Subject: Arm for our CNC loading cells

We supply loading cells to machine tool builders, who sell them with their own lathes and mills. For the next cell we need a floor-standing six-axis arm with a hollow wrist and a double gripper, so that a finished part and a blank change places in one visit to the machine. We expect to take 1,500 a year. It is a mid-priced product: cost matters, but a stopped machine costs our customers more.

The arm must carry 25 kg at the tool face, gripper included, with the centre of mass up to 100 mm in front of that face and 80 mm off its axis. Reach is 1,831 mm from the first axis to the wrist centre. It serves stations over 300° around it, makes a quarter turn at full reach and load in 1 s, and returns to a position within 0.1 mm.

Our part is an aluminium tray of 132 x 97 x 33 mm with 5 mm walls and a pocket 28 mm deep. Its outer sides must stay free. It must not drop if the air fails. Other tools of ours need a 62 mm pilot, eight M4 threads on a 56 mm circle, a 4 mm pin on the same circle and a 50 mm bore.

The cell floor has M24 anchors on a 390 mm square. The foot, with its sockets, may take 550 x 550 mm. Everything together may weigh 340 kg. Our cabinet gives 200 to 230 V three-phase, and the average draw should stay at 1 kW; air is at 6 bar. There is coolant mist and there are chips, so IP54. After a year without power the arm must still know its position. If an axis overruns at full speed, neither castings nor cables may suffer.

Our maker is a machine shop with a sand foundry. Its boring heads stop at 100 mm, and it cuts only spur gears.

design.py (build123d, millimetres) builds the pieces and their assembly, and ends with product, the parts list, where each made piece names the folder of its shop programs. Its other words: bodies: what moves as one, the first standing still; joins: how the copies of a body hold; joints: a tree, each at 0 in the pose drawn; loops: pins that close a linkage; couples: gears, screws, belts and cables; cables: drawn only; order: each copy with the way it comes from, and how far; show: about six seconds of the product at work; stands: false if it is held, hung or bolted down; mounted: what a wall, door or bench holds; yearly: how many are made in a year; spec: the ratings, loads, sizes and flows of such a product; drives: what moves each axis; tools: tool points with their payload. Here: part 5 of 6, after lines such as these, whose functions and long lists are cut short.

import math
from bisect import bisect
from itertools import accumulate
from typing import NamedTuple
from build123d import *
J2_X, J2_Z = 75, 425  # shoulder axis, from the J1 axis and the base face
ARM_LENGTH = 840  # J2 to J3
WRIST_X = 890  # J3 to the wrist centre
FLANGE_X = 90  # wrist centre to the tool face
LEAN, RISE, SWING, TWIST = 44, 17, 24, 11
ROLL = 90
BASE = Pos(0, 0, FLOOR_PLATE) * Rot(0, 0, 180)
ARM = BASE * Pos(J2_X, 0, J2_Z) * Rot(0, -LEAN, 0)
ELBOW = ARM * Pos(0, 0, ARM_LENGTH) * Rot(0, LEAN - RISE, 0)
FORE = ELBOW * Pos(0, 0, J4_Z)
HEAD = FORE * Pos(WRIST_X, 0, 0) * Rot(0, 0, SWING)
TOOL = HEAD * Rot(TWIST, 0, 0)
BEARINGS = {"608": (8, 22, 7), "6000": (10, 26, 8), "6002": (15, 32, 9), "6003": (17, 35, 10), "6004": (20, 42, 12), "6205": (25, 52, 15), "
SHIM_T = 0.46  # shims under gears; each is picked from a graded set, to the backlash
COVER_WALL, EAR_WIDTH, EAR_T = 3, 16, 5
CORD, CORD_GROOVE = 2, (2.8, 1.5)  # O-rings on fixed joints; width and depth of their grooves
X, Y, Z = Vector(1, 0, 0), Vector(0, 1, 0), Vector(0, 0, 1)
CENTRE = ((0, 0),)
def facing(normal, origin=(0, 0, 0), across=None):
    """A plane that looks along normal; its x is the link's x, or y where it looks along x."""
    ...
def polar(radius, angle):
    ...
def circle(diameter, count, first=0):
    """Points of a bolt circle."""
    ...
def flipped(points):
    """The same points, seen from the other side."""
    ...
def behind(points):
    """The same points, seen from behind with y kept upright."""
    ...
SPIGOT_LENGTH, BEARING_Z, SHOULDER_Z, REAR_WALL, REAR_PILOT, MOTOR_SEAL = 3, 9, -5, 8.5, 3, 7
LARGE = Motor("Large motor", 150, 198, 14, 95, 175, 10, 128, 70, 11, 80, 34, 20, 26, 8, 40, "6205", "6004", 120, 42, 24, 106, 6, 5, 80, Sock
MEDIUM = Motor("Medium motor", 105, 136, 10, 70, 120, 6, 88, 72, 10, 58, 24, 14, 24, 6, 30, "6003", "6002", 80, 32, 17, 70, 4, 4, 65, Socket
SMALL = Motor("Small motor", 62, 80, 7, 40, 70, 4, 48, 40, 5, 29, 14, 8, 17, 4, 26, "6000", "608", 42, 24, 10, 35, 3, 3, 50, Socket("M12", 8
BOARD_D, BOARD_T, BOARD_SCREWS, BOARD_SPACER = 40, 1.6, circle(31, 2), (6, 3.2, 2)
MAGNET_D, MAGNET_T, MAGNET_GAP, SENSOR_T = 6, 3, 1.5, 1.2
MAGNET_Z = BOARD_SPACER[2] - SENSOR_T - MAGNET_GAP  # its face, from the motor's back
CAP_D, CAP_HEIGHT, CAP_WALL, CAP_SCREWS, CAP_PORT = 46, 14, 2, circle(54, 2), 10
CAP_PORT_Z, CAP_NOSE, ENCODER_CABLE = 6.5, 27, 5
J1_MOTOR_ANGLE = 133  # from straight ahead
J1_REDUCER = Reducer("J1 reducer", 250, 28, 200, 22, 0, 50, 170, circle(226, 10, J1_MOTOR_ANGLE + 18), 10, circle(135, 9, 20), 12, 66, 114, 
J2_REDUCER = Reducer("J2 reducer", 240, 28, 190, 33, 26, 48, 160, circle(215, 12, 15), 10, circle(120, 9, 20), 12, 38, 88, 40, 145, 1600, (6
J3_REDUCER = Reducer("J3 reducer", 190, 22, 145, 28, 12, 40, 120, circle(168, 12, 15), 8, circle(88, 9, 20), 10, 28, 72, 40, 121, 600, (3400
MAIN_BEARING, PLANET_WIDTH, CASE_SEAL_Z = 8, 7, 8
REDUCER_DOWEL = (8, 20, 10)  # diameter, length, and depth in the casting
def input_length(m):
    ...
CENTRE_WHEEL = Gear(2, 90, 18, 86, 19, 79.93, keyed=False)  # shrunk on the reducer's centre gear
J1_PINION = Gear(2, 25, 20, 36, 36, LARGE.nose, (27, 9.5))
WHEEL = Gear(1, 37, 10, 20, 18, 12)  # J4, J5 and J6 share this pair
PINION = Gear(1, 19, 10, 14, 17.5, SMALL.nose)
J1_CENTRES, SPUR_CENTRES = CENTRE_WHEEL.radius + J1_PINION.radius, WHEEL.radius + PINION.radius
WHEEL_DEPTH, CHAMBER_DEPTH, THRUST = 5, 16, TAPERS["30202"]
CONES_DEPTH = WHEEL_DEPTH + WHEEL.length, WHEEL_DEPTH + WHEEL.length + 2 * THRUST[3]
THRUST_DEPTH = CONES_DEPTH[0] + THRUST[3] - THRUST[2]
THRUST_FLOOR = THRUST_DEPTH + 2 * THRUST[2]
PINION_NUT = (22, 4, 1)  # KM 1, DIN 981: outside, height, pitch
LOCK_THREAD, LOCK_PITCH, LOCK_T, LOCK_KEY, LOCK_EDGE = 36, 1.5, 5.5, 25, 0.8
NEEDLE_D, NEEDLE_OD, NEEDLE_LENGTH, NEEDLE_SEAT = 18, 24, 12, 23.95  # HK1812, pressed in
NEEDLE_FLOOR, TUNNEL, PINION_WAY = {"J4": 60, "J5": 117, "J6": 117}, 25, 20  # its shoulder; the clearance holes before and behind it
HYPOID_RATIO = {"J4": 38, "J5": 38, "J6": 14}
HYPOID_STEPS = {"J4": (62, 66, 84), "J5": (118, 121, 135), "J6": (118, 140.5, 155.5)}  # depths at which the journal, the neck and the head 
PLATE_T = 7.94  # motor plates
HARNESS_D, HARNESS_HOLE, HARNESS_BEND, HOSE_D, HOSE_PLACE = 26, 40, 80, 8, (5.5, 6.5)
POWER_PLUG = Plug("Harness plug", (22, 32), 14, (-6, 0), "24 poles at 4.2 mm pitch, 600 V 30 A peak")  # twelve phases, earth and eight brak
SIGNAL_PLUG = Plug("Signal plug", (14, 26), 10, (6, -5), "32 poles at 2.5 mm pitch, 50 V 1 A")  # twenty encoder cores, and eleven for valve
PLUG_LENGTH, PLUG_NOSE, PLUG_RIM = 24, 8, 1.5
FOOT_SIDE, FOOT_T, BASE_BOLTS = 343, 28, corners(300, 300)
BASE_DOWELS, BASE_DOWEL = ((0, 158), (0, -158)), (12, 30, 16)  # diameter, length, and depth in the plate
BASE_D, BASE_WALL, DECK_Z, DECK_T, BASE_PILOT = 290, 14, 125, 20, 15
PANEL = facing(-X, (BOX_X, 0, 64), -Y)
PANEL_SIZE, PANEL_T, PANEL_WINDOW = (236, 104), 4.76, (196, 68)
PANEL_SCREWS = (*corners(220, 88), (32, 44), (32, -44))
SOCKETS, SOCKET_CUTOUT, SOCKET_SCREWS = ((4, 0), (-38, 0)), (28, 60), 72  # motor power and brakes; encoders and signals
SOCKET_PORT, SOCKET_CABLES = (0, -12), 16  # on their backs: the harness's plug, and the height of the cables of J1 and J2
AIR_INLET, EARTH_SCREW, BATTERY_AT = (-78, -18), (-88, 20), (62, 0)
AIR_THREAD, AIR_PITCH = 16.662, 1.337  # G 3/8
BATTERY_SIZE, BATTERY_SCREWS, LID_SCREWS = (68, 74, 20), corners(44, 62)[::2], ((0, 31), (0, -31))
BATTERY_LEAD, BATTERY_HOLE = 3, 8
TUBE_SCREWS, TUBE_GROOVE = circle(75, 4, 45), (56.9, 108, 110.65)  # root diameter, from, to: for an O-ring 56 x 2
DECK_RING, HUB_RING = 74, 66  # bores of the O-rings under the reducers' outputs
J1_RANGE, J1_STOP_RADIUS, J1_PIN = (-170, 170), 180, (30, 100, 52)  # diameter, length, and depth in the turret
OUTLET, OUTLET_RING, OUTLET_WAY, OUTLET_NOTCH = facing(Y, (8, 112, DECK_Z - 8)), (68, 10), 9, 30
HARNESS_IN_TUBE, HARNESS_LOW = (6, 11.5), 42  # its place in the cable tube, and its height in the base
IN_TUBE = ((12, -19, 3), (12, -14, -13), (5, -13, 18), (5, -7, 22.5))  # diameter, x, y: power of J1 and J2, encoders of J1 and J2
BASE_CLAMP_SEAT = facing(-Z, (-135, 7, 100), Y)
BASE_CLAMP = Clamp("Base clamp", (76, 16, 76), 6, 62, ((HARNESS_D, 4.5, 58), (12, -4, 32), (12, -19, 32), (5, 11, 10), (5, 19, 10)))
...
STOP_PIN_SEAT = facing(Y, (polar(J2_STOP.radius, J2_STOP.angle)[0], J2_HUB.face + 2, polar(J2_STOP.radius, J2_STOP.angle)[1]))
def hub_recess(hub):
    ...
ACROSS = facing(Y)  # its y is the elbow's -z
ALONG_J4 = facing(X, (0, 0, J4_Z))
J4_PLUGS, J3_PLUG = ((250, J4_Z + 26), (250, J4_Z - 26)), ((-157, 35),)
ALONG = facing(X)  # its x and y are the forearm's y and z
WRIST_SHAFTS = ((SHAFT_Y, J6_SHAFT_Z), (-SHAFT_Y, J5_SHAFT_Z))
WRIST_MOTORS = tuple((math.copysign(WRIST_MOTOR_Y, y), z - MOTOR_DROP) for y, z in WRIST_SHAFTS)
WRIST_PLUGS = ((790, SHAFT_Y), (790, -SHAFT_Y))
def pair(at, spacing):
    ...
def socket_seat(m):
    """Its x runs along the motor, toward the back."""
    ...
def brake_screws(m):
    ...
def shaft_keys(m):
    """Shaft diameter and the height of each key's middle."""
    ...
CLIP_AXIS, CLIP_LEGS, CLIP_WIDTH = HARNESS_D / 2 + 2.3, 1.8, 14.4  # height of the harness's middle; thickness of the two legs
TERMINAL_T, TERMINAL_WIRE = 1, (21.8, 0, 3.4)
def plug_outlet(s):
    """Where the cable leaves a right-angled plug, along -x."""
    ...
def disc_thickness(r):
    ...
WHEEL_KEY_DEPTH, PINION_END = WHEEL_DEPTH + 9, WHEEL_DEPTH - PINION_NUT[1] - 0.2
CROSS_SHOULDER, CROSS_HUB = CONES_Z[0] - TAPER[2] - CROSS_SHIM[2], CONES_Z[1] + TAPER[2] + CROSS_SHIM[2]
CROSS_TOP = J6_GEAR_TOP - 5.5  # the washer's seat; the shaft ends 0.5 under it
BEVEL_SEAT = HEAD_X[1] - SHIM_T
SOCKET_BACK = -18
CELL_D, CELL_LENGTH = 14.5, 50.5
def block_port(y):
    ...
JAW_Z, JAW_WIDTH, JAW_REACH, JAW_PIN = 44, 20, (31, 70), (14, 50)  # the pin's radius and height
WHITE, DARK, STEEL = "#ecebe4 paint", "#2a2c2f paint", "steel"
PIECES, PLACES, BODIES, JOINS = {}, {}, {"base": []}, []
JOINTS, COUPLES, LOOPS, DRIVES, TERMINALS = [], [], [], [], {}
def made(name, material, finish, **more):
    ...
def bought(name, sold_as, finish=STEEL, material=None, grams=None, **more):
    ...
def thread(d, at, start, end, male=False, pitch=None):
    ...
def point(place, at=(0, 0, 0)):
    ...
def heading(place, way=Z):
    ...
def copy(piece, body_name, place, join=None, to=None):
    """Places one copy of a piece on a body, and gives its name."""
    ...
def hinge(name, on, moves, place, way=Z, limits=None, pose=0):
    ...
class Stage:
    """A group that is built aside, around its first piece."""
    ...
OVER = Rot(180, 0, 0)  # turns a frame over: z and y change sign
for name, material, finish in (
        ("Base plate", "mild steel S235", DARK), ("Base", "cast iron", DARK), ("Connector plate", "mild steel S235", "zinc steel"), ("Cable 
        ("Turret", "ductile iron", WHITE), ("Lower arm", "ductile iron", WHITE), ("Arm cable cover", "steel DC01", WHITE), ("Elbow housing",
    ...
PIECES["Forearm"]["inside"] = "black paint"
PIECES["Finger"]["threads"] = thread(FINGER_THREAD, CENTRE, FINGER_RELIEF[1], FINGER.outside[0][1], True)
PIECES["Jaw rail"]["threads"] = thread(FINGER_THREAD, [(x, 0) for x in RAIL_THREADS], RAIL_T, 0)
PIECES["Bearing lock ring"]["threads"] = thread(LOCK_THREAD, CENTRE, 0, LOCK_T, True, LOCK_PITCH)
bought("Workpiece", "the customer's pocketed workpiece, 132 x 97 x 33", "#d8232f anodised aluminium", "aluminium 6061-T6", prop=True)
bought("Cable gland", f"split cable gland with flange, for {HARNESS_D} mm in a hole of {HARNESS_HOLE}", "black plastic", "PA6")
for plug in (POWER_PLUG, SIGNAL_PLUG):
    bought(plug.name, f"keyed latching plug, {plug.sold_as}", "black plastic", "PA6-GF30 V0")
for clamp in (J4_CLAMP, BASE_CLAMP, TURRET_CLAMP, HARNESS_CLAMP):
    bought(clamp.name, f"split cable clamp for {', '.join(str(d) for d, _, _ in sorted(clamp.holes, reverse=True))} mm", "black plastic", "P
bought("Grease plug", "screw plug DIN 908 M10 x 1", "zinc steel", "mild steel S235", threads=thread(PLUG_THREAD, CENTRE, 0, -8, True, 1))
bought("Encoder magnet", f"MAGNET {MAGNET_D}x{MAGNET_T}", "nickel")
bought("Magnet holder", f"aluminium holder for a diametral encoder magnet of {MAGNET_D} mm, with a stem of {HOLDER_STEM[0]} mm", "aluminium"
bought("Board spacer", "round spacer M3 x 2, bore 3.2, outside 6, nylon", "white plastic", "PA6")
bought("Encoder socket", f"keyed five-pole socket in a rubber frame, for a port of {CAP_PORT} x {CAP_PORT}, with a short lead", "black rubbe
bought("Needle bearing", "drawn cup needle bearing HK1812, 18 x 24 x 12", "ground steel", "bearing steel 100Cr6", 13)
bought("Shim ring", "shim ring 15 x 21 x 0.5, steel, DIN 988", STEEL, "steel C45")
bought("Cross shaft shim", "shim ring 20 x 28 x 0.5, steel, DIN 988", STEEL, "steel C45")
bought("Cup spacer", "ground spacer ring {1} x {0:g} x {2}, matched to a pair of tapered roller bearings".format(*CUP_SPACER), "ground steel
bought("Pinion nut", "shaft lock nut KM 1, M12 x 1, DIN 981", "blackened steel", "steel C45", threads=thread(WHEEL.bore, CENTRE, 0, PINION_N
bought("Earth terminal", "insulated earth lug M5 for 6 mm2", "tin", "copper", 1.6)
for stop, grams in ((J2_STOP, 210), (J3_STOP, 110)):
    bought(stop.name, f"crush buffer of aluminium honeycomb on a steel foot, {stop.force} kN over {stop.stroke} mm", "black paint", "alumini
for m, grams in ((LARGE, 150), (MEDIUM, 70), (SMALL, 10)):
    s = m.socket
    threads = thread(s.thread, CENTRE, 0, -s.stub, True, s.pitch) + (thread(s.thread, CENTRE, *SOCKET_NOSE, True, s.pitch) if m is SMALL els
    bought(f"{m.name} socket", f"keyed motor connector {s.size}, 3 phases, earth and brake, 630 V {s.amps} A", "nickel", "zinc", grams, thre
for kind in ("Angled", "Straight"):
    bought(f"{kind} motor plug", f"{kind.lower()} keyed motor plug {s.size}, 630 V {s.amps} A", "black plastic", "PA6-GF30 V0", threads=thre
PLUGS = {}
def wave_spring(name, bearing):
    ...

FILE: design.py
def build_motor(m, joint, on, place, pinion, pinion_length, phase=0, outlet=0, through=0):
    """A servo motor with its pinion; phase turns the rotor, and outlet its plug. through: length of a screw that passes through an input gear's teeth.
    Gives its stage and the names of stator, rotor and pinion."""
    rotor_body, turn = f"{joint} rotor", place * Rot(0, 0, phase)
    hinge(rotor_body, on, rotor_body, place)
    winding = f"frameless servo motor {m.stator} x {m.stack}, 200 V, {m.torque} N m at {m.amps} A, {m.rpm} rpm, with impregnated windings"
    brake = f"spring-applied holding brake for servo motors, {m.holding} N m, 24 V, {m.brake} x {m.brake_length}, bore {m.brake_bore}"
    housing = copy(made(f"{m.name} housing", "aluminium 6061-T6", "black anodised aluminium"), on, place)
    rear = copy(made(f"{m.name} brake housing", "aluminium 6061-T6", "black anodised aluminium"), on, place)
    shaft = copy(made(f"{m.name} shaft", "alloy steel 42CrMo4", STEEL), rotor_body, turn)
    nose_key, brake_key = shaft_keys(m)

    rotor = Stage(rotor_body, shaft)
    magnets = rotor.fit(bought(f"{m.name} rotor", winding, "nickel", "electrical steel M270-35A"), rotor_body, turn * Pos(0, 0, m.stack_z), Z, m.length, "glue", shaft)
    rotor.bearing(m.front, on, rotor_body, place * Pos(0, 0, BEARING_Z), -Z, 60, housing, shaft)
    rotor.key(*brake_key, rotor_body, turn, shaft)

    back = Stage(f"{joint} brake", rear)
    back.fit(wave_spring(m.name, m.rear), on, place * Pos(0, 0, m.spring_z), -Z, 75)
    back.bearing(m.rear, on, rotor_body, place * Pos(0, 0, m.rear_z), -Z, 70, shaft=shaft)  # a sleeve through the rear wall presses its inner ring home
    back.put([copy(bought(f"{m.name} brake", brake, "zinc steel", "mild steel S235"), on, place * Pos(0, 0, m.brake_z)), copy(bought(f"{m.name} brake disc", brake, "#3a3632 paint", "mild steel S235"), rotor_body, turn * Pos(0, 0, m.brake_z))], place, -Z, 60)
    back.screws(m.brake_screw, {3: 30, 4: 40, 6: 55}[m.brake_screw], on, place * Pos(0, 0, m.brake_z) * OVER, flipped(brake_screws(m)))
    socket = PLUGS[joint] = place * socket_seat(m).location * Rot(0, 0, outlet)
    back.fit(f"{m.name} socket", on, socket, Z, 12)
    power = socket * (Pos(0, 0, m.socket.height) if joint == "J4" else plug_outlet(m.socket).location)
    TERMINALS[joint] = power, place * facing(Y, (0, BOARD_D / 2 - 3, m.length + CAP_PORT_Z)).location

    motor = Stage(f"{joint} motor", housing)
    motor.seal(BEARINGS[m.front][0], m.seal, MOTOR_SEAL, on, place * Pos(0, 0, MOTOR_SEAL - SPIGOT_LENGTH) * OVER, Z, housing)  # its lip faces the grease
    stator = copy(bought(f"{m.name} stator", winding, STEEL, "electrical steel M270-35A"), on, place * Pos(0, 0, m.stack_z), "glue", housing)
    motor.put([stator, copy(bought(f"{m.name} winding", winding, "copper", "copper"), on, place * Pos(0, 0, m.stack_z))], place, Z, m.joint)
    motor.add(rotor, place, Z, m.joint + 40)
    motor.add(back, place, Z, m.length - m.joint + 5)
    end = place * Pos(0, 0, m.length)
    motor.screws(m.tie, m.tie_length, on, end, m.ties)
    holder = motor.fit("Magnet holder", rotor_body, end * Pos(0, 0, MAGNET_Z), Z, 16, "glue", shaft)
    motor.fit("Encoder magnet", rotor_body, end * Pos(0, 0, MAGNET_Z - MAGNET_T), Z, 8, "glue", holder)
    motor.put([copy("Board spacer", on, end * Pos(x, y)) for x, y in BOARD_SCREWS], end, Z, 8)
    motor.fit("Encoder board", on, end * Pos(0, 0, BOARD_SPACER[2]), Z, 8)
    motor.screws(3, 8, on, end * Pos(0, 0, BOARD_SPACER[2] + BOARD_T), BOARD_SCREWS, True)
    cap = motor.fit("Encoder cap", on, end, Z, 12)
    motor.screws(3, 6, on, end * Pos(0, 0, CAP_WALL), CAP_SCREWS, True)
    motor.fit("Encoder socket", on, end, Y, 8, "snap", cap)
    motor.face_ring(m.spigot + 2 * CORD, on, place * OVER, 40)
    motor.key(*nose_key, rotor_body, turn, shaft)
    gear = motor.fit(pinion, rotor_body, turn * Pos(0, 0, SHOULDER_Z - pinion_length), -Z, pinion_length + 2)
    if through:
        motor.screws(m.end_screw, through, rotor_body, turn * Pos(0, 0, SHOULDER_Z - pinion_length) * OVER)
    else:
        motor.end_screw(m.end_screw, rotor_body, turn * Pos(0, 0, SHOULDER_Z - m.nose_length - 0.5) * OVER)
    return motor, [stator, magnets], gear


def mount_motor(stage, motor, m, body_name, place, length):
    stage.add(motor, place, Z, 60)
    stage.screws(m.screw, length, body_name, place * Pos(0, 0, m.flange), m.mounts)


def drive(joint, by, m, ratio, efficiency, speed, most=math.inf, overload=2.5, **more):
    """most: what the gearing is rated for."""
    rated = min(m.torque * ratio * efficiency, most)
    DRIVES.append({"joint": joint, "by": by, "rated": round(rated), "peak": round(overload * rated), "speed": speed, "brake": True, **more})


def sold_as(r):
    return f"{'hollow ' * (r is J1_REDUCER)}cycloidal reducer {r.od} mm, {r.rated} N m, ratio {r.ratio}, with main bearings and seal"


def fit_reducer(stage, r, case_body, carrier_body, place, length, turn=0, centre=None):
    """Gives the names of the reducer's parts: case, carrier and a crankshaft first.  centre: the gear that runs in a hollow one."""
    def part(name, on, where, finish, grams, **more):
        return copy(bought(f"{r.name} {name}", sold_as(r), finish, "bearing steel 100Cr6", grams, **more), on, where)

    output, (case, carrier, crank, disc, bearing) = place * Rot(0, 0, turn), r.grams
    parts = [
        part("case", case_body, place, "blackened steel", case),
        part("carrier", carrier_body, output, STEEL, carrier, threads=thread(r.out_screw, r.out_holes, -r.out, 2 * r.out_screw - 2 - r.out)),
        *(part("crankshaft", carrier_body, output * Pos(x, y), STEEL, crank) for x, y in circle(r.cranks, 3)),
        *(part("cycloid disc", carrier_body, output * Pos(0, 0, MAIN_BEARING + 0.1 - r.flange + k * (disc_thickness(r) + 1)) * Rot(0, 0, 120 * k), STEEL, disc) for k in (0, 1)),
        *(part("main bearing", case_body, place * Pos(0, 0, z), "ground steel", bearing) for z in (-r.flange, r.deep - 2)),
    ]
    if centre:  # the gear's lower bearing, a 6813, lies under the planets and comes with the reducer
        seat = place * Pos(0, 0, r.plate[1] - BEARINGS["6813"][2])
        parts += part("centre bearing outer ring", carrier_body, seat, "ground steel", None), part("centre bearing inner ring", "J1 centre gear", seat, "ground steel", None)
    unit = Stage(r.name, *parts)
    unit.o_ring(r.spigot - 2 * CORD_GROOVE[1], case_body, place * Pos(0, 0, CASE_SEAL_Z), Z, 25)
    stage.add(unit, place, -Z, 80)
    stage.screws(r.case_screw, length, case_body, place * Pos(0, 0, r.case_screw + 1 - r.flange) * OVER, flipped(r.case_holes))
    return parts


def fit_slewing(b, fixed, turning, place, turn=0):
    name = f"bolted crossed roller bearing {b.bore} x {b.od} x {b.width} with lip seal, {b.kind}"
    tapped = {"threads": thread(b.inner_screw, b.inner_holes, 0, b.width)} if b is J4_BEARING else {}
    outer = bought(f"{b.name} outer ring", name, "blackened steel", "bearing steel 100Cr6", round(0.6 * b.grams))
    inner = bought(f"{b.name} inner ring", name, "ground steel", "bearing steel 100Cr6", round(0.4 * b.grams), **tapped)
    seal = bought(f"{b.name} seal", name, "black rubber", "rubber NBR")
    return [copy(outer, fixed, place), copy(inner, turning, place * Rot(0, 0, turn)), copy(seal, fixed, place * Pos(0, 0, b.width - SEAL_SUNK) * OVER)]


def outer_screws(stage, b, body_name, place, length):
    stage.screws(b.outer_screw, length, body_name, place * Pos(0, 0, b.width - b.outer_screw - 1), b.outer_holes)


def hypoid(joint):
    return f"hypoid reducer set {HYPOID_RATIO[joint]} to 1 for {joint}, pinion shaft and ring gear, lapped as a pair"


def fit_hypoid_pinion(stage, joint, on, place, seat):
    """z of place runs in from the face of the spur chamber, and its x points at the motor. Gives the names of pinion and spur wheel."""
    name = f"{joint} pinion"
    hinge(name, on, name, place)
    shaft = copy(bought(f"{joint} hypoid pinion", hypoid(joint), "ground steel", "case-hardening steel 16MnCr5", threads=thread(WHEEL.bore, CENTRE, PINION_END, WHEEL_DEPTH + 2, True, PINION_NUT[2])), name, place)
    unit = Stage(name, shaft)
    unit.fit("Shim ring", name, place * Pos(0, 0, CONES_DEPTH[1]), -Z, 50)
    unit.bearing("30202", on, name, place * Pos(0, 0, THRUST_FLOOR) * OVER, Z, 50, shaft=shaft)
    unit.fit("Cup spacer", on, place * Pos(0, 0, THRUST_DEPTH + THRUST[4]), -Z, 40)
    unit.bearing("30202", on, name, place * Pos(0, 0, THRUST_DEPTH), -Z, 40, shaft=shaft)
    unit.key(WHEEL.bore, WHEEL_KEY_DEPTH, name, place, shaft)
    stage.fit("Needle bearing", on, place * Pos(0, 0, NEEDLE_FLOOR[joint] - NEEDLE_LENGTH), -Z, NEEDLE_FLOOR[joint] + 5, "press", seat)
    stage.add(unit, place, -Z, HYPOID_STEPS[joint][2] + 5)
    stage.fit("Bearing lock ring", on, place * Pos(0, 0, THRUST_DEPTH - LOCK_T), -Z, 25)
    wheel = stage.fit("Spur wheel", name, place * Pos(0, 0, WHEEL_DEPTH), -Z, 25)
    stage.fit("Pinion nut", name, place * Pos(0, 0, WHEEL_DEPTH) * OVER, Z, 12)
    return shaft, wheel


def spur_stage(joint, pinion, wheel):
    COUPLES.append({"follows": f"{joint} rotor", "drive": f"{joint} pinion", "ratio": WHEEL.teeth / PINION.teeth, "between": [pinion, wheel]})


SPUR_RATIO = WHEEL.teeth / PINION.teeth
# The controller keeps the lower arm off the floor, and J5 within the 100 degrees that this gripper leaves it. Only the cell's fence keeps hands out of the joints.
hinge("J1", "base", "turret", BASE, Z, J1_RANGE)
hinge("J2", "turret", "lower arm", ARM, Y, J2_RANGE, -LEAN)
hinge("J3", "lower arm", "elbow", ELBOW, -Y, J3_RANGE, RISE - LEAN)
hinge("J4", "elbow", "forearm", FORE, X, (-200, 200), ROLL)
hinge("J5", "forearm", "head", HEAD, Z, (-140, 140), SWING)
hinge("J6", "head", "flange", TOOL, X, (-270, 270), TWIST)


BASE_EARTH = BASE * PANEL.location * Pos(*EARTH_SCREW) * OVER
BASE_PORTS = tuple(BASE * PANEL.location * Pos(x, SOCKET_PORT[1], PANEL_T + SOCKET_BACK) * OVER for x, _ in SOCKETS)
OUTRIGGER_CLAMP = BASE * Pos(OUTRIGGER_X, HARNESS_CLAMP_Y, TURRET_Z)


def build_base_and_turret():
    turret = copy("Turret", "turret", BASE)
    stage = Stage("base and turret", turret)
    seat = BASE * Pos(0, 0, TURRET_Z)
    stage.seal(*TUBE_SEAL, "turret", BASE * Pos(0, 0, TUBE_SEAL_Z) * OVER, Z, turret, 70)
    stage.diamond_pin(REDUCER_DOWEL, "turret", seat * OVER, flipped(J1_REDUCER.case_pin), turret)
    stage.fit(bought("J1 stop pin", "ISO2338 {}x{}".format(*J1_PIN)), "turret", seat * Pos(*J1_PIN_AT[0], J1_PIN[2] - J1_PIN[1]), -Z, J1_PIN[2] + 4, "press", turret)
    centre = copy(bought("J1 reducer centre gear", sold_as(J1_REDUCER), STEEL, "case-hardening steel 16MnCr5"), "J1 centre gear", seat)
    hinge("J1 centre gear", "turret", "J1 centre gear", BASE)
    gears = Stage("J1 centre gear", centre)
    wheel = gears.fit("Centre wheel", "J1 centre gear", BASE * Rot(0, 0, J1_MOTOR_ANGLE) * Pos(0, 0, GEAR_ROOF - CENTRE_WHEEL.length), Z, 40, "press", centre)
    gears.bearing("6816", "turret", "J1 centre gear", BASE * Pos(0, 0, GEAR_ROOF), Z, 15, shaft=centre)
    stage.fit(wave_spring("Centre gear", "6816"), "turret", BASE * Pos(0, 0, GEAR_ROOF + BEARINGS["6816"][2]), -Z, 70)  # it holds the gear down on its lower bearing
    stage.add(gears, BASE, -Z, 70)
    reducer = fit_reducer(stage, J1_REDUCER, "turret", "base", seat, 30, centre=centre)
    base = copy("Base", "base", BASE)
    foot, plug = Stage("base", base), bought("Hole plug", f"rubber plug for a hole of {FIXTURE_HOLE}, nbr", "black rubber", "rubber NBR")
    foot.put([copy(plug, "base", BASE * Pos(x, y, DECK_Z - 5), "press", base) for x, y in FIXTURE_HOLES], BASE, Z, 18)
    foot.diamond_pin(REDUCER_DOWEL, "base", BASE * Pos(0, 0, DECK_Z), J1_REDUCER.out_pin, base)
    foot.face_ring(DECK_RING, "base", BASE * Pos(0, 0, DECK_Z))
    stage.add(foot, BASE, -Z, 30)
    under = BASE * Pos(0, 0, DECK_Z - DECK_T) * OVER
    stage.screws(12, 35, "base", under, flipped(J1_REDUCER.out_holes))
    tube = Stage("cable tube", copy("Cable tube", "base", BASE))
    tube.o_ring(56, "base", BASE * Pos(0, 0, sum(TUBE_GROOVE[1:]) / 2), Z, 135)
    stage.add(tube, BASE, -Z, 250)
    stage.screws(5, 16, "base", under * Pos(0, 0, 7), TUBE_SCREWS)
    stage.plugs("base", BASE * OUTLET.location, CENTRE)
    stage.add(build_connector_plate(), BASE, -X, 45)
    stage.screws(5, 12, "base", BASE * PANEL.offset(PANEL_T).location, PANEL_SCREWS)
    for plug, port, socket in zip((POWER_PLUG, SIGNAL_PLUG), BASE_PORTS, ("Base socket-1", "Harness socket-1")):
        stage.fit(plug.name, "base", port, Z, 12, "snap", socket)
    stage.clamp(BASE_CLAMP, 90, "base", BASE * BASE_CLAMP_SEAT.location, 30)
    deck, boot = BASE * Pos(0, 0, TURRET_DECK), "split cable entry plate for five cables, with sealing lips and gasket"
    stage.fit(bought("Cable boot", boot, "black plastic", "PA6"), "turret", deck, Z, 15)
    stage.screws(5, 12, "turret", deck * Pos(0, 0, BOOT_T), BOOT_SCREWS)
    stage.fit("Outrigger", "turret", seat * Pos(0, 0, -PLATE_T), -Z, 15)
    stage.screws(8, 20, "turret", seat * Pos(0, 0, -PLATE_T) * OVER, flipped(OUTRIGGER_SCREWS))
    stage.clamp(HARNESS_CLAMP, 45, "turret", OUTRIGGER_CLAMP, 10)
    stage.plugs("turret", BASE * Pos(0, 0, TURRET_DECK - 1), J1_PLUG)
    stage.plugs("turret", BASE * J2_MOTOR.offset(-0.5).location, J2_PLUGS)
    stage.fit(bought("Eye bolt", "eye bolt DIN 580 M10", "zinc steel", "steel C45", threads=thread(10, CENTRE, 0, -17, True)), "turret", BASE * Pos(*EYE_AT) * Rot(0, 0, -35), Z, 25)

    place = BASE * J1_MOTOR.location
    motor, by, pinion = build_motor(LARGE, "J1", "turret", place, "J1 pinion", J1_PINION.length, outlet=180)
    mount_motor(stage, motor, LARGE, "turret", place, 25)
    stage.clamp(TURRET_CLAMP, 30, "turret", BASE * TURRET_CLAMP_SEAT.location, 10)
    spur = CENTRE_WHEEL.teeth / J1_PINION.teeth
    COUPLES.append({"follows": "J1 centre gear", "drive": "J1", "ratio": -J1_REDUCER.ratio, "between": [centre, reducer[2]], "unit": True})
    COUPLES.append({"follows": "J1 rotor", "drive": "J1 centre gear", "ratio": -spur, "between": [pinion, wheel]})
    drive("J1", by, LARGE, spur * J1_REDUCER.ratio, 0.83, 210, J1_REDUCER.rated)

    stage.diamond_pin(REDUCER_DOWEL, "turret", BASE * J2_FACE.location, flipped(J2_REDUCER.case_pin), turret)
    reducer = fit_reducer(stage, J2_REDUCER, "turret", "lower arm", BASE * J2_SEAT.location, 35, -LEAN)
    place = BASE * J2_MOTOR.location * Rot(0, 0, 180)
    motor, by, pinion = build_motor(LARGE, "J2", "turret", place, bought("J2 reducer input gear", sold_as(J2_REDUCER), STEEL, "case-hardening steel 16MnCr5"), input_length(LARGE), outlet=-42, through=30)
    mount_motor(stage, motor, LARGE, "turret", place, 25)
    COUPLES.append({"follows": "J2 rotor", "drive": "J2", "ratio": J2_REDUCER.ratio, "between": [pinion, reducer[2]], "unit": True})
    drive("J2", by, LARGE, J2_REDUCER.ratio, 0.87, 210, J2_REDUCER.rated)
    stage.buffers(J2_STOP, "turret", BASE, J2_FACE)
    return stage


def build_connector_plate():
    place = BASE * PANEL.location
    stage, face = Stage("connector plate", copy("Connector plate", "base", place)), place * Pos(0, 0, PANEL_T)
    sockets = [bought(name, f"keyed rectangular socket for the robot's {kind}", "#8d9094 paint", "aluminium A380", 200)
               for name, kind in (("Base socket", "power cable, 630 V, 70 A for J1 and J2 and 30 A for the rest"), ("Harness socket", "signal cable, 42 poles"))]
    stage.put([copy(socket, "base", face * Pos(*at)) for socket, at in zip(sockets, SOCKETS)], face, Z, 25)
    stage.screws(4, 8, "base", face * Pos(0, 0, 4), [p for at in SOCKETS for p in pair(at, SOCKET_SCREWS)])
    inlet = bought("Air inlet", f"bulkhead push-in fitting G 3/8 for {HOSE_D} mm tube", "nickel", "brass C360", threads=thread(AIR_THREAD, CENTRE, 0, -22, True, AIR_PITCH))
    stage.fit(inlet, "base", face * Pos(*AIR_INLET), Z, 25)
    stage.fit(bought("Air inlet nut", "lock nut G 3/8", "nickel", "brass C360", threads=thread(AIR_THREAD, CENTRE, 0, 5, pitch=AIR_PITCH)), "base", place * Pos(*AIR_INLET, -5), -Z, 25)
    stage.screws(5, 12, "base", face, [EARTH_SCREW], True)
    stage.fit("Earth terminal", "base", BASE_EARTH, Z, 12)
    stage.nuts(5, "base", BASE_EARTH * Pos(0, 0, TERMINAL_T))
    box, holder = face * Pos(*BATTERY_AT), "battery box with lid for 4 AA cells in series, 6 V, with a resettable fuse of 0.2 A"
    stage.grommet(BATTERY_LEAD, BATTERY_HOLE, PANEL_T, "base", box * OVER, "Connector plate-1")
    stage.fit(bought("Battery box", holder, "black plastic", "ABS", threads=thread(4, LID_SCREWS, BATTERY_SIZE[2], BATTERY_SIZE[2] - 10)), "base", box, Z, 10)
    stage.screws(4, 8, "base", box * Pos(0, 0, 4), BATTERY_SCREWS, travel=25)
    stage.put([copy(bought("Cell", "CELL AA", "#b8862d paint"), "base", box * Pos((k - 1.5) * (CELL_D + 1), CELL_LENGTH / 2, 3 + CELL_D / 2) * Rot(90, 0, 0)) for k in range(4)], box, Z, 22)
    stage.fit(bought("Battery lid", holder, "black plastic", "ABS"), "base", box * Pos(0, 0, BATTERY_SIZE[2]), Z, 10)
    stage.screws(4, 10, "base", box * Pos(0, 0, BATTERY_SIZE[2] + 2), LID_SCREWS, True)
    return stage

def build_elbow():
    elbow = copy("Elbow housing", "elbow", ELBOW)
    stage, axis = Stage("elbow", elbow), ELBOW * ALONG_J4.location
    stage.seal(70, 90, 10, "elbow", axis * Pos(0, 0, CHAMBER_X - 10), Z, elbow, 95)
    spindle = copy("J4 spindle", "forearm", axis)
    rotor = Stage("J4 spindle", spindle)
    rotor.put(fit_slewing(J4_BEARING, "elbow", "forearm", axis * Pos(0, 0, COLLAR_X)), axis, Z, 35)
    rotor.screws(5, 30, "forearm", axis * Pos(0, 0, COLLAR_X - SPINDLE_CLAMP) * OVER, J4_BEARING.inner_holes, travel=45)
    rotor.fit("J4 gear shim", "forearm", axis * Pos(0, 0, SPINDLE_X - SHIM_T), -Z, 60)
    gear = rotor.fit(bought("J4 ring gear", hypoid("J4"), "ground steel", "case-hardening steel 16MnCr5"), "forearm", axis * Pos(0, 0, J4_GEAR_X), -Z, 60)
    rotor.screws(5, 16, "forearm", axis * Pos(0, 0, J4_GEAR_X + J4_GEAR_SINK) * OVER, J4_GEAR_SCREWS)
    stage.add(rotor, axis, Z, 95)
    outer_screws(stage, J4_BEARING, "elbow", axis * Pos(0, 0, COLLAR_X), 25)

    place = ELBOW * J4_DRIVE.location
    case = copy("J4 gear case", "elbow", place)
    unit = Stage("J4 gear case", case)
    shaft, wheel = fit_hypoid_pinion(unit, "J4", "elbow", place * Pos(0, 0, CASE_TOP) * OVER, case)
    unit.dowels(SMALL_DOWEL, "elbow", place * Pos(0, 0, CASE_TOP), CASE_DOWELS, case)
    stage.add(unit, place, Z, 85)
    plate = Stage("J4 motor plate", copy("J4 motor plate", "elbow", place * Pos(0, 0, CASE_TOP)))
    face = place * Pos(SPUR_CENTRES, 0, CASE_TOP + PLATE_T)
    motor, by, pinion = build_motor(SMALL, "J4", "elbow", face * Rot(0, 0, 180), "Spur pinion", PINION.length, 180)
    mount_motor(plate, motor, SMALL, "elbow", face, 14)
    stage.add(plate, place, Z, 30)
    stage.screws(5, 65, "elbow", place * Pos(0, 0, CASE_TOP + PLATE_T), CASE_SCREWS)
    stage.fit("Straight motor plug", "elbow", PLUGS["J4"], Z, 8)
    COUPLES.append({"follows": "J4 pinion", "drive": "J4", "ratio": HYPOID_RATIO["J4"], "between": [shaft, gear], "unit": True})
    spur_stage("J4", pinion, wheel)
    drive("J4", by, SMALL, SPUR_RATIO * HYPOID_RATIO["J4"], 0.75, 420)

    stage.diamond_pin(REDUCER_DOWEL, "elbow", ELBOW * J3_SEAT.location * OVER, flipped(J3_REDUCER.case_pin), elbow, 36)
    reducer = fit_reducer(stage, J3_REDUCER, "elbow", "lower arm", ELBOW * J3_SEAT.location, 25, RISE - LEAN)
    place = ELBOW * J3_MOTOR.location
    motor, by, pinion = build_motor(MEDIUM, "J3", "elbow", place * Rot(0, 0, -90), bought("J3 reducer input gear", sold_as(J3_REDUCER), STEEL, "case-hardening steel 16MnCr5"), input_length(MEDIUM), through=25)
    stage.add(motor, place, Z, 130)
    stage.screws(MEDIUM.screw, 20, "elbow", place * Pos(0, 0, MEDIUM.flange), MEDIUM.mounts)
    COUPLES.append({"follows": "J3 rotor", "drive": "J3", "ratio": J3_REDUCER.ratio, "between": [pinion, reducer[2]], "unit": True})
    drive("J3", by, MEDIUM, J3_REDUCER.ratio, 0.87, 265, J3_REDUCER.rated)
    stage.plugs("elbow", ELBOW * facing(-Y).offset(83).location, J4_PLUGS)
    stage.plugs("elbow", ELBOW * JUNCTION.offset(-7).location, J3_PLUG)
    stage.buffers(J3_STOP, "elbow", ELBOW, J3_STOP_FACE)
    clamp = ELBOW * ELBOW_CLAMP.location
    stage.put_aside([copy("Cable clamp", "elbow", clamp)], clamp, Z * 2, Y * -25, Z * 60)
    stage.screws(4, 20, "elbow", clamp * Pos(0, 0, CLAMP_SIZE[2]), CLAMP_SCREWS, travel=60)
    rear = ELBOW * REAR.location
    stage.fit(bought("Valve block", "manifold of two 5/2 double-solenoid valves with regulator and pressure switch, 24 V 1 W, 6 bar", "aluminium", "aluminium 6061-T6", 450), "elbow", rear, Z, 20)
    stage.screws(4, 14, "elbow", rear * Pos(0, 0, 6), VALVE_SCREWS)
    return stage


BEVELS = "straight bevel gear pair, module 1.5, 32 and 55 teeth, hardened and lapped"


def build_head():
    """The tilting head with the cross shaft and the flange. Gives its stage and the place of the cross shaft."""
    ratio = BEVEL_TEETH[1] / BEVEL_TEETH[0]
    cross = HEAD * Rot(0, 0, -TWIST * ratio)
    hinge("J6 cross shaft", "head", "J6 cross shaft", HEAD)
    cartridge = copy("J5 cartridge", "head", HEAD)
    pinion = copy(bought("Bevel pinion", BEVELS, "ground steel", "case-hardening steel 16MnCr5", threads=thread(CROSS_SCREW, CENTRE, CROSS_TOP - 0.5, CROSS_TOP - 17)), "J6 cross shaft", cross)
    unit = Stage("J5 cartridge", cartridge)
    unit.bearing("32004", "head", "J6 cross shaft", HEAD * Pos(0, 0, CONES_Z[0]) * OVER, Z, 20, cartridge, pinion)
    spacer = bought("Cone spacer", f"ground spacer ring {TAPER[0]} x {CROSS_SPACER} x 3, matched to a pair of tapered roller bearings", "ground steel", "bearing steel 100Cr6")
    unit.fit(spacer, "J6 cross shaft", HEAD * Pos(0, 0, CONES_Z[0]), Z, 20)
    unit.bearing("32004", "head", "J6 cross shaft", HEAD * Pos(0, 0, CONES_Z[1]), Z, 20, cartridge, pinion)
    shaft = Stage("cross shaft", pinion)
    shaft.fit("Cross shaft shim", "J6 cross shaft", HEAD * Pos(0, 0, CROSS_SHOULDER), Z, 60)
    unit.add(shaft, HEAD, -Z, 60)

    axis = TOOL * ALONG.location
    flange = copy("Tool flange", "flange", axis)
    rotor = Stage("tool flange", flange)
    outer = HEAD * ALONG.location * Pos(0, 0, HEAD_X[1])
    rotor.put(fit_slewing(J6_BEARING, "head", "flange", outer, TWIST), axis, -Z, 70)
    rotor.fit("Bevel wheel shim", "flange", axis * Pos(0, 0, BEVEL_SEAT), -Z, 60)
    wheel = rotor.fit(bought("Bevel wheel", BEVELS, "ground steel", "case-hardening steel 16MnCr5", threads=thread(4, J6_BEARING.inner_holes, BEVEL_SEAT, BEVEL_SEAT - 13)), "flange", axis, -Z, 60)
    rotor.screws(4, 30, "flange", axis * Pos(0, 0, FLANGE_X - 9), J6_BEARING.inner_holes)
    COUPLES.append({"follows": "J6 cross shaft", "drive": "J6", "ratio": -ratio, "between": [pinion, wheel]})

    head = copy("Head", "head", HEAD)
    stage = Stage("head", head)
    stage.seal(*FLANGE_SEAL, "head", outer * Pos(0, 0, HEAD_X[0] + HEAD_WALL - FLANGE_SEAL[2] - HEAD_X[1]), Z, head, 55)
    stage.dowels(SMALL_DOWEL, "head", HEAD * Pos(0, 0, HEAD_TOP), J5_BEARING.dowel, head)
    stage.plugs("head", HEAD * HEAD_PLUG.location, CENTRE)
    stage.add(unit, HEAD, Z, 30)
    stage.add(rotor, HEAD, X, 60)
    outer_screws(stage, J6_BEARING, "head", outer, 16)
    return stage, cross


def build_wrist():
    beam = copy("Wrist beam", "forearm", FORE)
    stage, centre = Stage("wrist", beam), FORE * Pos(WRIST_X, 0, 0)
    down = centre * Pos(0, 0, J5_GEAR_Z) * OVER
    ring_5 = copy(bought("J5 ring gear", hypoid("J5"), "ground steel", "case-hardening steel 16MnCr5"), "head", HEAD)
    bearing = Stage("J5 bearing", *fit_slewing(J5_BEARING, "forearm", "head", down, -SWING))
    bearing.fit("J5 gear shim", "head", HEAD * Pos(0, 0, J5_GEAR_Z), Z, 10)
    bearing.put(ring_5, centre, Z, 10)
    stage.add(bearing, centre, -Z, 35)
    outer_screws(stage, J5_BEARING, "forearm", down, 16)
    head, cross = build_head()
    stage.add(head, centre, -Z, 60)
    stage.screws(5, 30, "head", HEAD * Pos(0, 0, J5_SCREWS_Z), J5_BEARING.inner_holes)
    stage.fit("Cross shaft shim", "J6 cross shaft", HEAD * Pos(0, 0, CROSS_HUB - CROSS_SHIM[2]), Z, 45)
    ring_6 = stage.fit(bought("J6 ring gear", hypoid("J6"), "ground steel", "case-hardening steel 16MnCr5"), "J6 cross shaft", cross, Z, 45)
    stage.end_screw(CROSS_SCREW, "J6 cross shaft", cross * Pos(0, 0, CROSS_TOP), True)
    stage.fit(bought("Sealing cap", f"rubber-covered end cap {J5_CAP} x 7, nbr", "black rubber", "rubber NBR"), "forearm", centre * Pos(0, 0, BEAM_TOP), Z, 12, "press", beam)

    back = FORE * facing(-X, (BEAM_X, 0, 0), -Y).location
    plate = Stage("wrist motor plate", copy("Wrist motor plate", "forearm", back))
    stage.dowels(WRIST_DOWEL, "forearm", back, WRIST_DOWELS, beam)
    for joint, (y, z), (motor_y, motor_z), gear, follows in zip(("J6", "J5"), WRIST_SHAFTS, WRIST_MOTORS, (ring_6, ring_5), ("J6 cross shaft", "J5")):
        toward = math.degrees(math.atan2(motor_z - z, motor_y - y))
        place = FORE * ALONG.location * Pos(y, z, BEAM_X) * Rot(0, 0, toward)
        shaft, wheel = fit_hypoid_pinion(stage, joint, "forearm", place, beam)
        face = back * Pos(-motor_y, motor_z, PLATE_T)
        motor, by, pinion = build_motor(SMALL, joint, "forearm", face, "Spur pinion", PINION.length, 180 - toward, 180 + math.copysign(35, motor_y))
        mount_motor(plate, motor, SMALL, "forearm", face, 14)
        COUPLES.append({"follows": f"{joint} pinion", "drive": follows, "ratio": HYPOID_RATIO[joint], "between": [shaft, gear], "unit": True})
        spur_stage(joint, pinion, wheel)
        if joint == "J5":
            drive(joint, by, SMALL, SPUR_RATIO * HYPOID_RATIO[joint], 0.75, 420)
        else:
            drive(joint, by, SMALL, SPUR_RATIO * HYPOID_RATIO[joint] * BEVEL_TEETH[1] / BEVEL_TEETH[0], 0.8, 720, overload=1.6, **{"with": "J5"})
    stage.add(plate, back, Z, 30)
    stage.plugs("forearm", FORE * Pos(0, 0, BEAM_TOP + 1), WRIST_PLUGS)
    return stage


GRIPPER = "pneumatic actuator: three-jaw centric gripper, size 125, double-acting cylinder with wedge piston, 10 mm a jaw, 6 bar, with jaw sensors"


def build_gripper(side, place, finger_at, stroke):
    """The piston's rise draws the jaws in."""
    name = f"{side} gripper"
    case = copy(bought("Gripper body", GRIPPER, "#aaa58c anodised aluminium", "aluminium 7075-T6"), "flange", place)
    piston = copy(bought("Gripper piston", GRIPPER, STEEL, "steel C45"), name, place)
    JOINTS.append({"name": name, "type": "slide", "on": "flange", "moves": name, "at": point(place), "axis": heading(place), "range": stroke})
    DRIVES.append({"joint": name, "by": [case, piston], "rated": 2700, "peak": 2700, "speed": 50})
    jaws = [(f"{side} jaw {k + 1}", place * Rot(0, 0, angle)) for k, angle in enumerate(JAW_ANGLES)]
    stage = Stage(name, case, piston, *(copy(bought("Gripper jaw", GRIPPER, "blackened steel", "steel C45", threads=thread(5, JAW_SCREWS, JAW_TOP, JAW_TOP - 12)), jaw, at) for jaw, at in jaws))
    d, pitch, length = HOLDING_THREAD
    PIECES["Gripper body"]["threads"] = thread(d, CENTRE, -3, length - 2, pitch=pitch)
    valve = bought("Holding valve", "double pilot-operated check valve with push-in couplings and a sensor plug, 6 bar", "aluminium", "aluminium 6061-T6", threads=thread(d, CENTRE, 0, -length, True, pitch))
    stage.fit(valve, "flange", place * Pos(0, 0, -3) * OVER, Z, 10)
    for jaw, at in jaws:
        JOINTS.append({"name": jaw, "type": "slide", "on": "flange", "moves": jaw, "at": point(at, (50, 0, JAW_Z)), "axis": heading(at, -X), "range": [v * JAW_STROKE / PISTON_STROKE for v in stroke]})
        LOOPS.append({"between": [name, jaw], "type": "slot", "at": point(at, (JAW_PIN[0], 0, JAW_PIN[1])), "axis": heading(at, Y), "along": heading(at, Vector(JAW_STROKE, 0, PISTON_STROKE))})
        stage.fit("Jaw rail", jaw, at * Pos(0, 0, JAW_TOP), Z, 10)
        stage.screws(5, 20, jaw, at * Pos(0, 0, JAW_TOP + RAIL_T - RAIL_SINK), JAW_SCREWS, travel=28)
        stage.fit("Finger", jaw, at * Pos(finger_at, 0, JAW_TOP + RAIL_T), Z, 20)
    return stage


ROBOT = Stage("robot", copy("Base plate", "base", Pos()))
ROBOT.dowels(BASE_DOWEL, "base", BASE, BASE_DOWELS[:1], "Base plate-1")
ROBOT.diamond_pin(BASE_DOWEL, "base", BASE, BASE_DOWELS[1:], "Base plate-1")
ROBOT.add(build_base_and_turret(), BASE, Z, 40)
for bolts, side in ((BASE_BOLTS[:2], Y * 150), (BASE_BOLTS[2:], Y * -150)):
    ROBOT.put_aside([copy(bought("Washer M16", "ISO7089 M16", "zinc steel"), "base", BASE * Pos(x, y, FOOT_T)) for x, y in bolts], BASE, Z * 10, side)
    ROBOT.screws(16, 50, "base", BASE * Pos(0, 0, FOOT_T + 3), bolts, aside=side)

LOWER_ARM = Stage("lower arm", copy("Lower arm", "lower arm", ARM))
LOWER_ARM.fit("Stop pin", "lower arm", ARM * STOP_PIN_SEAT.location, Z, STOP_PIN_SPIGOT[1] + 2, "press", "Lower arm-1")
LOWER_ARM.grommet(HARNESS_D, HARNESS_HOLE, OUTLET_WALL, "lower arm", ARM * ARM_OUTLET.offset(-OUTLET_WALL).location, "Lower arm-1")
CLIP = ARM * CLIP_SEAT.location
ARM_TERMINAL = CLIP * Pos(*ARM_EARTH) * Rot(0, 0, -90)
LOWER_ARM.fit(bought("Harness clip", f"rubber-lined steel harness clip for {HARNESS_D} mm, M5", "zinc steel", "steel DC01", 9), "lower arm", CLIP, Z, 50)
LOWER_ARM.screws(5, 10, "lower arm", CLIP * Pos(0, 0, CLIP_LEGS), [CLIP_SCREW], travel=55)
LOWER_ARM.fit("Earth terminal", "lower arm", ARM_TERMINAL, Z, 50)
LOWER_ARM.screws(5, 10, "lower arm", ARM_TERMINAL * Pos(0, 0, TERMINAL_T), travel=55)
LOWER_ARM.screws(6, 8, "lower arm", ARM * ARM_INSIDE.offset(ARM_TAPS_Y).location, flipped(ARM_TAPS[2:3]))
for hub in (J2_HUB, J3_HUB):
    LOWER_ARM.plugs("lower arm", ARM * hub_recess(hub).location, HUB_PLUGS)
    seat = ARM * facing(Y, (0, hub.seat - hub.reducer.out, hub.z)).location
    LOWER_ARM.face_ring(HUB_RING, "lower arm", seat, 20)
    LOWER_ARM.diamond_pin(REDUCER_DOWEL, "lower arm", seat, hub.reducer.out_pin, "Lower arm-1", 30)
ROBOT.add(LOWER_ARM, ARM, -Y, 50)
ROBOT.screws(12, 35, "lower arm", ARM * facing(-Y, (0, J2_HUB.floor, 0)).location, flipped(J2_REDUCER.out_holes))
ROBOT.add(build_elbow(), ARM, Y, 50)
ROBOT.screws(10, 30, "lower arm", ARM * facing(-Y, (0, J3_HUB.floor, ARM_LENGTH)).location, flipped(J3_REDUCER.out_holes))

FOREARM = Stage("forearm", copy("Forearm", "forearm", FORE))
FOREARM.dowels(SMALL_DOWEL, "forearm", FORE * facing(-X, (FORE_X, 0, 0), -Y).location, behind(J4_BEARING.dowel), "Forearm-1")
ROBOT.add(FOREARM, FORE, X, 20)
ROBOT.screws(J4_BEARING.inner_screw, 20, "forearm", FORE * ALONG.offset(FORE_X + FORE_FLANGE).location, J4_BEARING.inner_holes, travel=FORE_END - FORE_X + 50)
bought("Conduit collar", f"split collar for corrugated conduit {CONDUIT_D}, which grips in a groove of it", "black plastic", "PA6")
CONDUIT_STOP = FORE * ALONG.location * Pos(0, CONDUIT_Z, CONDUIT_X)
ROBOT.fit("Conduit collar", "forearm", CONDUIT_STOP, Z, 320)
GUARD = FORE * ALONG.offset(GUARD_X).location
GUARD_STAGE = Stage("mouth guard", copy("Mouth guard", "forearm", GUARD))
GUIDE = GUARD * Pos(0, CONDUIT_Z, GUARD_T)
GUARD_STAGE.fit(bought("Conduit guide", f"flanged sliding guide with a bell mouth, for corrugated conduit {CONDUIT_D}", "black plastic", "POM"), "forearm", GUIDE, Z, 25)
GUARD_STAGE.screws(3, 16, "forearm", GUIDE * Pos(0, 0, GUIDE_FLANGE[1]), GUIDE_SCREWS, True)
GUARD_STAGE.nuts(3, "forearm", GUIDE * Pos(0, 0, -GUARD_T) * OVER, flipped(GUIDE_SCREWS), 25)
GUARD_STAGE.fit(bought("Guard gasket", "self-adhesive closed-cell foam strip {} x {}, epdm".format(*GASKET), "black rubber", "foam"), "forearm", GUARD, -Z, 10, "glue", "Mouth guard-1")
ROBOT.steps.append({"group": GUARD_STAGE.name, "steps": GUARD_STAGE.steps})
ROBOT.put_aside(["@" + GUARD_STAGE.name], FORE, X * 56, Z * -120)
ROBOT.screws(4, 8, "forearm", GUARD * Pos(0, 0, GUARD_T), GUARD_SCREWS, True)
ROBOT.add(build_wrist(), FORE, X, 140)
for at, side in ((WRIST_SCREWS[:2], Y * 40), (WRIST_SCREWS[2:], Y * -80)):
    ROBOT.screws(6, 35, "forearm", FORE * ALONG.offset(BEAM_X + BEAM_FLANGE).location, at, aside=side)
ROBOT.screws(6, 8, "forearm", FORE * facing(Y, (0, 72, 0)).location, flipped(FORE_TAPS), True)
for joint in ("J5", "J6"):
    ROBOT.fit("Angled motor plug", "forearm", PLUGS[joint], Z, 30)
FORE_CLAMP, HATCH_SEAT = FORE * BRIDGE.location, FORE * HATCH.location
FORE_TERMINAL = FORE_CLAMP * Pos(*BRIDGE_EARTH) * Rot(0, 0, 90)
ROBOT.clamp(J4_CLAMP, 20, "forearm", FORE_CLAMP, 35)
ROBOT.fit("Earth terminal", "forearm", FORE_TERMINAL, Z, 35)
ROBOT.screws(5, 10, "forearm", FORE_TERMINAL * Pos(0, 0, TERMINAL_T), travel=40)
ROBOT.fit("Hatch cover", "forearm", HATCH_SEAT, Z, 10)
ROBOT.screws(4, 8, "forearm", HATCH_SEAT * Pos(0, 0, HATCH_T), HATCH_SCREWS, True)

for hub, cap in ((J2_HUB, "J2 hub cap"), (J3_HUB, "J3 hub cap")):
    seat = ARM * facing(-Y, (0, hub.rim, hub.z)).location
    ROBOT.fit(cap, "lower arm", seat, Z, 15)
    ROBOT.cover_screws(4, 8, "lower arm", seat, hub_screws(hub), COVER_WALL, True)
ROBOT.grommet(HARNESS_D, HARNESS_HOLE, COVER_WALL, "lower arm", ARM * facing(-Y, (HUB_PORT[0], J2_HUB.rim - J2_HUB.crown + COVER_WALL, HUB_PORT[1])).location, "J2 hub cap-1")
ARM_COVER_SEAT = ARM * facing(-Y, (ARM_COVER_AT[0], ARM_COVER_Y, ARM_COVER_AT[1])).location
ROBOT.fit("Arm cable cover", "lower arm", ARM_COVER_SEAT, Z, 10)
ROBOT.screws(4, 8, "lower arm", ARM_COVER_SEAT * Pos(0, 0, ARM_COVER_T), ARM_COVER_SCREWS, True)

JUNCTION_SEAT = ELBOW * JUNCTION.location
JUNCTION_ROOF = JUNCTION_SEAT * Pos(0, 0, JUNCTION_HEIGHT - COVER_WALL)
GLAND, ELBOW_PORTS = ELBOW * ELBOW_GLAND.location, tuple(JUNCTION_SEAT * block_port(y).location for y in BLOCK_PORTS)
block = ROBOT.fit(bought("Harness block", "keyed connector block with separate power and signal sides, for four motors, their encoders, earth and valves, 600 V 30 A", "#8d9094 plastic", "PA6-GF30 V0", 120), "elbow", JUNCTION_SEAT, Z, 55)
ROBOT.screws(4, 12, "elbow", JUNCTION_SEAT * Pos(0, 0, BLOCK_FLANGE[2]), BLOCK_SCREWS, True)
for plug, port in zip((POWER_PLUG, SIGNAL_PLUG), ELBOW_PORTS):
    ROBOT.put_aside([copy(plug.name, "elbow", port, "snap", block)], port, Z * 12, Y * 50)
ROBOT.fit("Cable gland", "elbow", GLAND, Z, 12)
ROBOT.screws(5, 16, "elbow", GLAND * Pos(0, 0, GLAND_T), GLAND_SCREWS)
JUNCTION_STAGE = Stage("junction cover", copy("Junction cover", "elbow", JUNCTION_SEAT))
for at, d in zip(JUNCTION_PORTS, JUNCTION_CABLES):
    JUNCTION_STAGE.grommet(d, PORT_D, COVER_WALL, "elbow", JUNCTION_ROOF * Pos(*at), "Junction cover-1")
JUNCTION_STAGE.fit(bought("Cable bracket", "steel stand-off cable bracket with a rubber-lined eye for 8 mm", "zinc steel", "steel DC01"), "elbow", JUNCTION_ROOF * Pos(0, 0, COVER_WALL), Z, 10)
JUNCTION_STAGE.screws(4, 12, "elbow", JUNCTION_ROOF * Pos(0, 0, COVER_WALL + BRACKET_T), BRACKET_SCREWS, True)
JUNCTION_STAGE.nuts(4, "elbow", JUNCTION_ROOF * OVER, flipped(BRACKET_SCREWS))
ROBOT.add(JUNCTION_STAGE, JUNCTION_SEAT, Z, 20)
ROBOT.cover_screws(4, 12, "elbow", JUNCTION_SEAT, JUNCTION_SCREWS, button=True)
J3_COVER_SEAT = ELBOW * ACROSS.offset(BARREL_Y[1]).location
J3_COVER = Stage("J3 cover", copy("J3 motor cover", "elbow", J3_COVER_SEAT))
J3_COVER.fit(bought("Vent filter", f"self-adhesive filter foam strip {COVER_WALL} x {J3_VENT_HEIGHT}, for IP54 vents", "black rubber", "foam"), "elbow", J3_COVER_SEAT, -Z, 15, "glue", "J3 motor cover-1")
ROBOT.add(J3_COVER, J3_COVER_SEAT, Z, 110)
ROBOT.cover_screws(5, 16, "elbow", J3_COVER_SEAT, J3_COVER_SCREWS)
for cover, on, seat, travel, screw, length, at in (
        ("Shoulder cover", "turret", BASE * SHOULDER_SEAT.location, 260, 6, 16, flipped(SHOULDER_EARS)),
        ("J4 motor cover", "elbow", ELBOW * SIDE.location, 160, 4, 12, J4_COVER_SCREWS),
        ("Valve cover", "elbow", ELBOW * REAR.location, 120, 4, 12, RED_SCREWS)):
    ROBOT.fit(cover, on, seat, Z, travel)
    ROBOT.cover_screws(screw, length, on, seat, at)
for (x, height), d in zip(J4_COVER_PORTS, JUNCTION_CABLES):
    (_, bottom, _), way = J4_COVER_FACETS[2]
    ROBOT.grommet(d, PORT_D, COVER_WALL, "elbow", ELBOW * SIDE.location * Plane((x, bottom - way[2] * height, height), X, way).offset(-COVER_WALL).location, "J4 motor cover-1")

TOOL_AXIS = TOOL * ALONG.location
ADAPTER_STAGE = Stage("tool adapter", copy("Tool adapter", "flange", TOOL_AXIS))
ADAPTER_STAGE.diamond_pin(TOOL_DOWEL, "flange", TOOL_AXIS * Pos(0, 0, FLANGE_X) * OVER, flipped(TOOL_PIN), "Tool adapter-1")
ROBOT.add(ADAPTER_STAGE, TOOL_AXIS, Z, 12)
ROBOT.screws(4, 16, "flange", TOOL_AXIS * Pos(0, 0, FLANGE_X + 10), TOOL_SCREWS)
ROBOT.fit("Conduit collar", "flange", TOOL_AXIS * Pos(0, 0, ADAPTER.outside[-1][2]), Z, 12)
ROBOT.fit("Gripper carrier", "flange", TOOL, X, 16)
ROBOT.screws(6, 35, "flange", TOOL_AXIS * Pos(0, 0, CARRIER_X + 25), CARRIER_SCREWS)
ROBOT.screws(8, 16, "flange", TOOL * CARRIER_BEVEL.location, button=True)
UPPER, LOWER = (TOOL * seat.location for seat in GRIPPER_SEATS)
for side, seat, finger_at, stroke in (("upper", UPPER, RAIL_THREADS[1], [0, PISTON_STROKE - PISTON_LEFT]), ("lower", LOWER, RAIL_THREADS[0], [-PISTON_LEFT, PISTON_STROKE - PISTON_LEFT])):
    ROBOT.add(build_gripper(side, seat, finger_at, stroke), seat, Z, 25)
    ROBOT.screws(6, 50, "flange", seat * Pos(0, 0, 40), GRIPPER_SCREWS)
# The fingers spread against the long walls of the workpiece's pocket, which takes the last 2 mm off the upper piston's stroke.
ROBOT.fit("Workpiece", "flange", UPPER * Rot(0, 0, JAW_ANGLES[0] - 90) * Pos(0, RAIL_THREADS[1] / 4, JAW_TOP + RAIL_T + FINGER_SHOULDER), Z, 15)


# ---------------------------------------------------------------- Cables
# The controller stands in a cabinet of its own; its two robot cables plug into the base.
# Rails:    motor power  six servo amplifiers on 3 x 200 V, behind the cabinet's breaker; J1 and J2 20 A (50 A peak, 2.5 mm2), J3 10.5 A (26 A, 1.5 mm2), J4 to J6 2.8 A (7 A, 0.75 mm2)
#           brakes       24 V from the fused brake relay, 4 A in all: J1 and J2 1.1 A, J3 0.7 A, J4 to J6 0.35 A; two cores in each power cable
#           encoders     5 V from the servo card, 60 mA each, and RS-485. Without it, 6 V from the four cells in the base feeds only each board's
#                        sleeping turn counter and its two latches, 15 uA a board: two years and more
#           tool         24 V from the I/O board, fused at 0.5 A: four outputs for the valves (45 mA each), inputs for four jaw sensors and the pressure switch; air at 6 bar
# Plugs:    70 A at the base and 60 A at the motors for J1 and J2; 30 A along the harness and at the J3 motor, and 8 A at the wrist's. Power, signals and air never share a plug.
# Earth:    base, lower arm and forearm have a terminal each; a core in each power cable earths its motor through the socket's shell.
# Socket 1: power and brakes. A cable each for J1 and J2 goes up through the cable tube, and the harness's power plug feeds J3 to J6.
# Socket 2: signals, and the cells' lead. An encoder cable each for J1 and J2, and the harness's signal plug.
# Harness:  through the cable tube, the J2 axis and the lower arm to the block in the elbow. From there J3 to J6 have a power and an encoder cable each,
#           and the valves have one. Its air hose runs unbroken from the inlet to the valves. The tool lines (four hoses, jaw sensors) run on through the wrist.
#           All cables through J1 and J4 are robot cables, rated for a twist of 360 degrees a metre.
# Stop:     stop buttons, gate switch and enabling switch open both contactors ahead of the amplifiers and the brake relay, and all brakes fall in.
#           The valves keep their position. If the air fails or a hose bursts, each gripper's holding valve shuts its cylinder, and the pressure switch stops the cycle.
BEND = 3.3  # least radius, in diameters
CABLES = []

def cable(d, *legs, radius=None, finish="black rubber"):
    """Each leg is a body, a frame and corners in that frame; the cable rounds the corners."""
    stops = [(on, Vector(point(frame, at))) for on, frame, *ats in legs for at in ats]
    ways = [(b - a).normalized() for (_, a), (_, b) in zip(stops, stops[1:])]
    radius, through = radius or BEND * d, [(*stops[0], ways[0])]
    for (on, at), before, after in zip(stops[1:], ways, ways[1:]):
        half = math.radians(before.get_angle(after)) / 2
        reach = radius * math.tan(half)
        crest = [(on, at + (after - before).normalized() * radius * (1 / math.cos(half) - 1), (before + after).normalized())] if half > 0.4 else []
        through += [(on, at - before * reach, before), *crest, (on, at + after * reach, after)] if reach > 2 else [(on, at, (before + after).normalized())]
    through.append((*stops[-1], ways[-1]))
    CABLES.append({"d": d, "finish": finish, "through": [[on, [round(v, 2) for v in at], [round(v, 4) for v in way]] for on, at, way in through]})


def lead(on, terminal, reach):
    """The last leg of a cable, straight into a terminal."""
    return on, terminal, (0, 0, reach), (0, 0, 0)


PLATE, BACK, IN_BASE = BASE * PANEL.location, PANEL_T + SOCKET_BACK, BASE * BASE_CLAMP_SEAT.location


def through_j1(k, socket, aside):
    """From the back of a socket through the base's clamp, the cable tube, the boot and the turret's clamp."""
    (d, x, y), (_, base_x, down), (_, turret_x, up), at = IN_TUBE[k], BASE_CLAMP.holes[k + 1], TURRET_CLAMP.holes[k], (SOCKETS[socket][0] + aside, SOCKET_CABLES)
    return (("base", PLATE, (*at, BACK), (*at, BACK - 15)), ("base", IN_BASE, (base_x, -22, down), (base_x, 22, down)), ("base", BASE, (x, y, BASE_CLAMP_SEAT.origin.Z - down)),
            ("turret", BASE, (x, y, TURRET_DECK + 25)), ("turret", BASE * TURRET_CLAMP_SEAT.location, (turret_x, 25, up), (turret_x, -TURRET_CLAMP.size[1] / 2 - BEND * d, up)))


def tail(plug, on, port, end, *reach):
    """The cores from a plug to their place in the harness's end, whose z points out of the harness. reach: from the plug, and from that end, to a corner."""
    cable(plug.tail, (on, port, (0, 0, PLUG_LENGTH), (0, 0, PLUG_LENGTH + reach[0])), (on, end, *((*plug.place, z) for z in (*reach[1:], 0))))


(J1_POWER, J1_ENCODER), (J2_POWER, J2_ENCODER), (J3_POWER, J3_ENCODER), (J4_POWER, J4_ENCODER) = (TERMINALS[f"J{k}"] for k in range(1, 5))
cable(12, *through_j1(0, 0, -6.5), lead("turret", J1_POWER, 94), radius=3 * 12)
cable(12, *through_j1(1, 0, 6.5), ("turret", BASE, (10, 45, 513)), lead("turret", J2_POWER, 20))
cable(5, *through_j1(2, 1, 5), ("turret", BASE, (-75, 5, 470)), lead("turret", J1_ENCODER, 50))
cable(5, *through_j1(3, 1, -5), ("turret", BASE, (-50, 40, 474), (10, 199, 490)), lead("turret", J2_ENCODER, 45))
cable(BATTERY_LEAD, ("base", PLATE, (*BATTERY_AT, PANEL_T + 4.5), (*BATTERY_AT, -35), (40, 29, -42), (SOCKETS[1][0], 29, -42), (SOCKETS[1][0], 26, -25), (SOCKETS[1][0], 26, BACK)), finish="red rubber")
cable(3, ("base", BASE_EARTH, TERMINAL_WIRE, (32, 0, TERMINAL_WIRE[2]), (32, 0, 30)), ("base", PLATE, (SOCKETS[0][0], 26, -30), (SOCKETS[0][0], 26, BACK)), finish="green rubber")

# For J2 the harness twists between the turret's clamp and the clip in the lower arm, and for J3 between the clip and the elbow.
OUTLET_Y = -123  # its place behind the outlet
J2_LOOP_Y, J3_LOOP_Y = (y - 2 * HARNESS_BEND - 5 for y in (HARNESS_Y, OUTLET_Y))
IN_HUB = [(polar(r, HUB_WAY)[0], HARNESS_Y + y, polar(r, HUB_WAY)[1]) for r, y in ((0, -1), (88, -1), (140, 6))]
OUTLET_X, _, OUTLET_Z = ARM_OUTLET.origin + Z
CLAMP_Z = TURRET_Z + HARNESS_CLAMP.holes[0][2]
OVER_CREST = [Vector(*HARNESS_IN_TUBE, z) + Vector(*polar(reach, HARNESS_WAY)) for reach, z in ((0, HARNESS_CREST), (128, HARNESS_CREST), (179, CLAMP_Z))]
BASE_END = BASE * facing(-X, (BASE_CLAMP_SEAT.origin.X - 12, HARNESS_IN_TUBE[1], HARNESS_LOW)).location
ELBOW_END = JUNCTION_SEAT * facing(-Y, (HARNESS_INLET[0], 46, HARNESS_INLET[1]), -X).location
cable(HARNESS_D, ("base", BASE_END, (0, 0, 0)), ("base", BASE, (*HARNESS_IN_TUBE, HARNESS_LOW)), ("turret", BASE, *map(tuple, OVER_CREST), (OUTRIGGER_X, J2_LOOP_Y, CLAMP_Z), (J2_X, J2_LOOP_Y, J2_Z)),
      ("lower arm", ARM, *IN_HUB), ("lower arm", CLIP, (0, -80, CLIP_AXIS), (0, 120, CLIP_AXIS)),
      ("lower arm", ARM, (OUTLET_X, OUTLET_Y, 630), (OUTLET_X, OUTLET_Y, OUTLET_Z), (OUTLET_X, J3_LOOP_Y, OUTLET_Z)),
      ("elbow", ELBOW, (110, -250, -20)), ("elbow", GLAND, (0, 0, 110)), ("elbow", ELBOW_END, (0, 0, 0)), radius=HARNESS_BEND)
for plug, low, high, reach in zip((POWER_PLUG, SIGNAL_PLUG), BASE_PORTS, ELBOW_PORTS, (52, 40)):
    tail(plug, "base", low, BASE_END, 13, 13)
    tail(plug, "elbow", high, ELBOW_END, reach)
VALVE_Z = REAR.origin.Z + VALVE_AT[1] - 13
cable(HOSE_D, ("base", PLATE, (*AIR_INLET, -17), (*AIR_INLET, -42)), ("base", BASE_END, (*HOSE_PLACE, 24), (*HOSE_PLACE, 0)), finish="blue plastic")
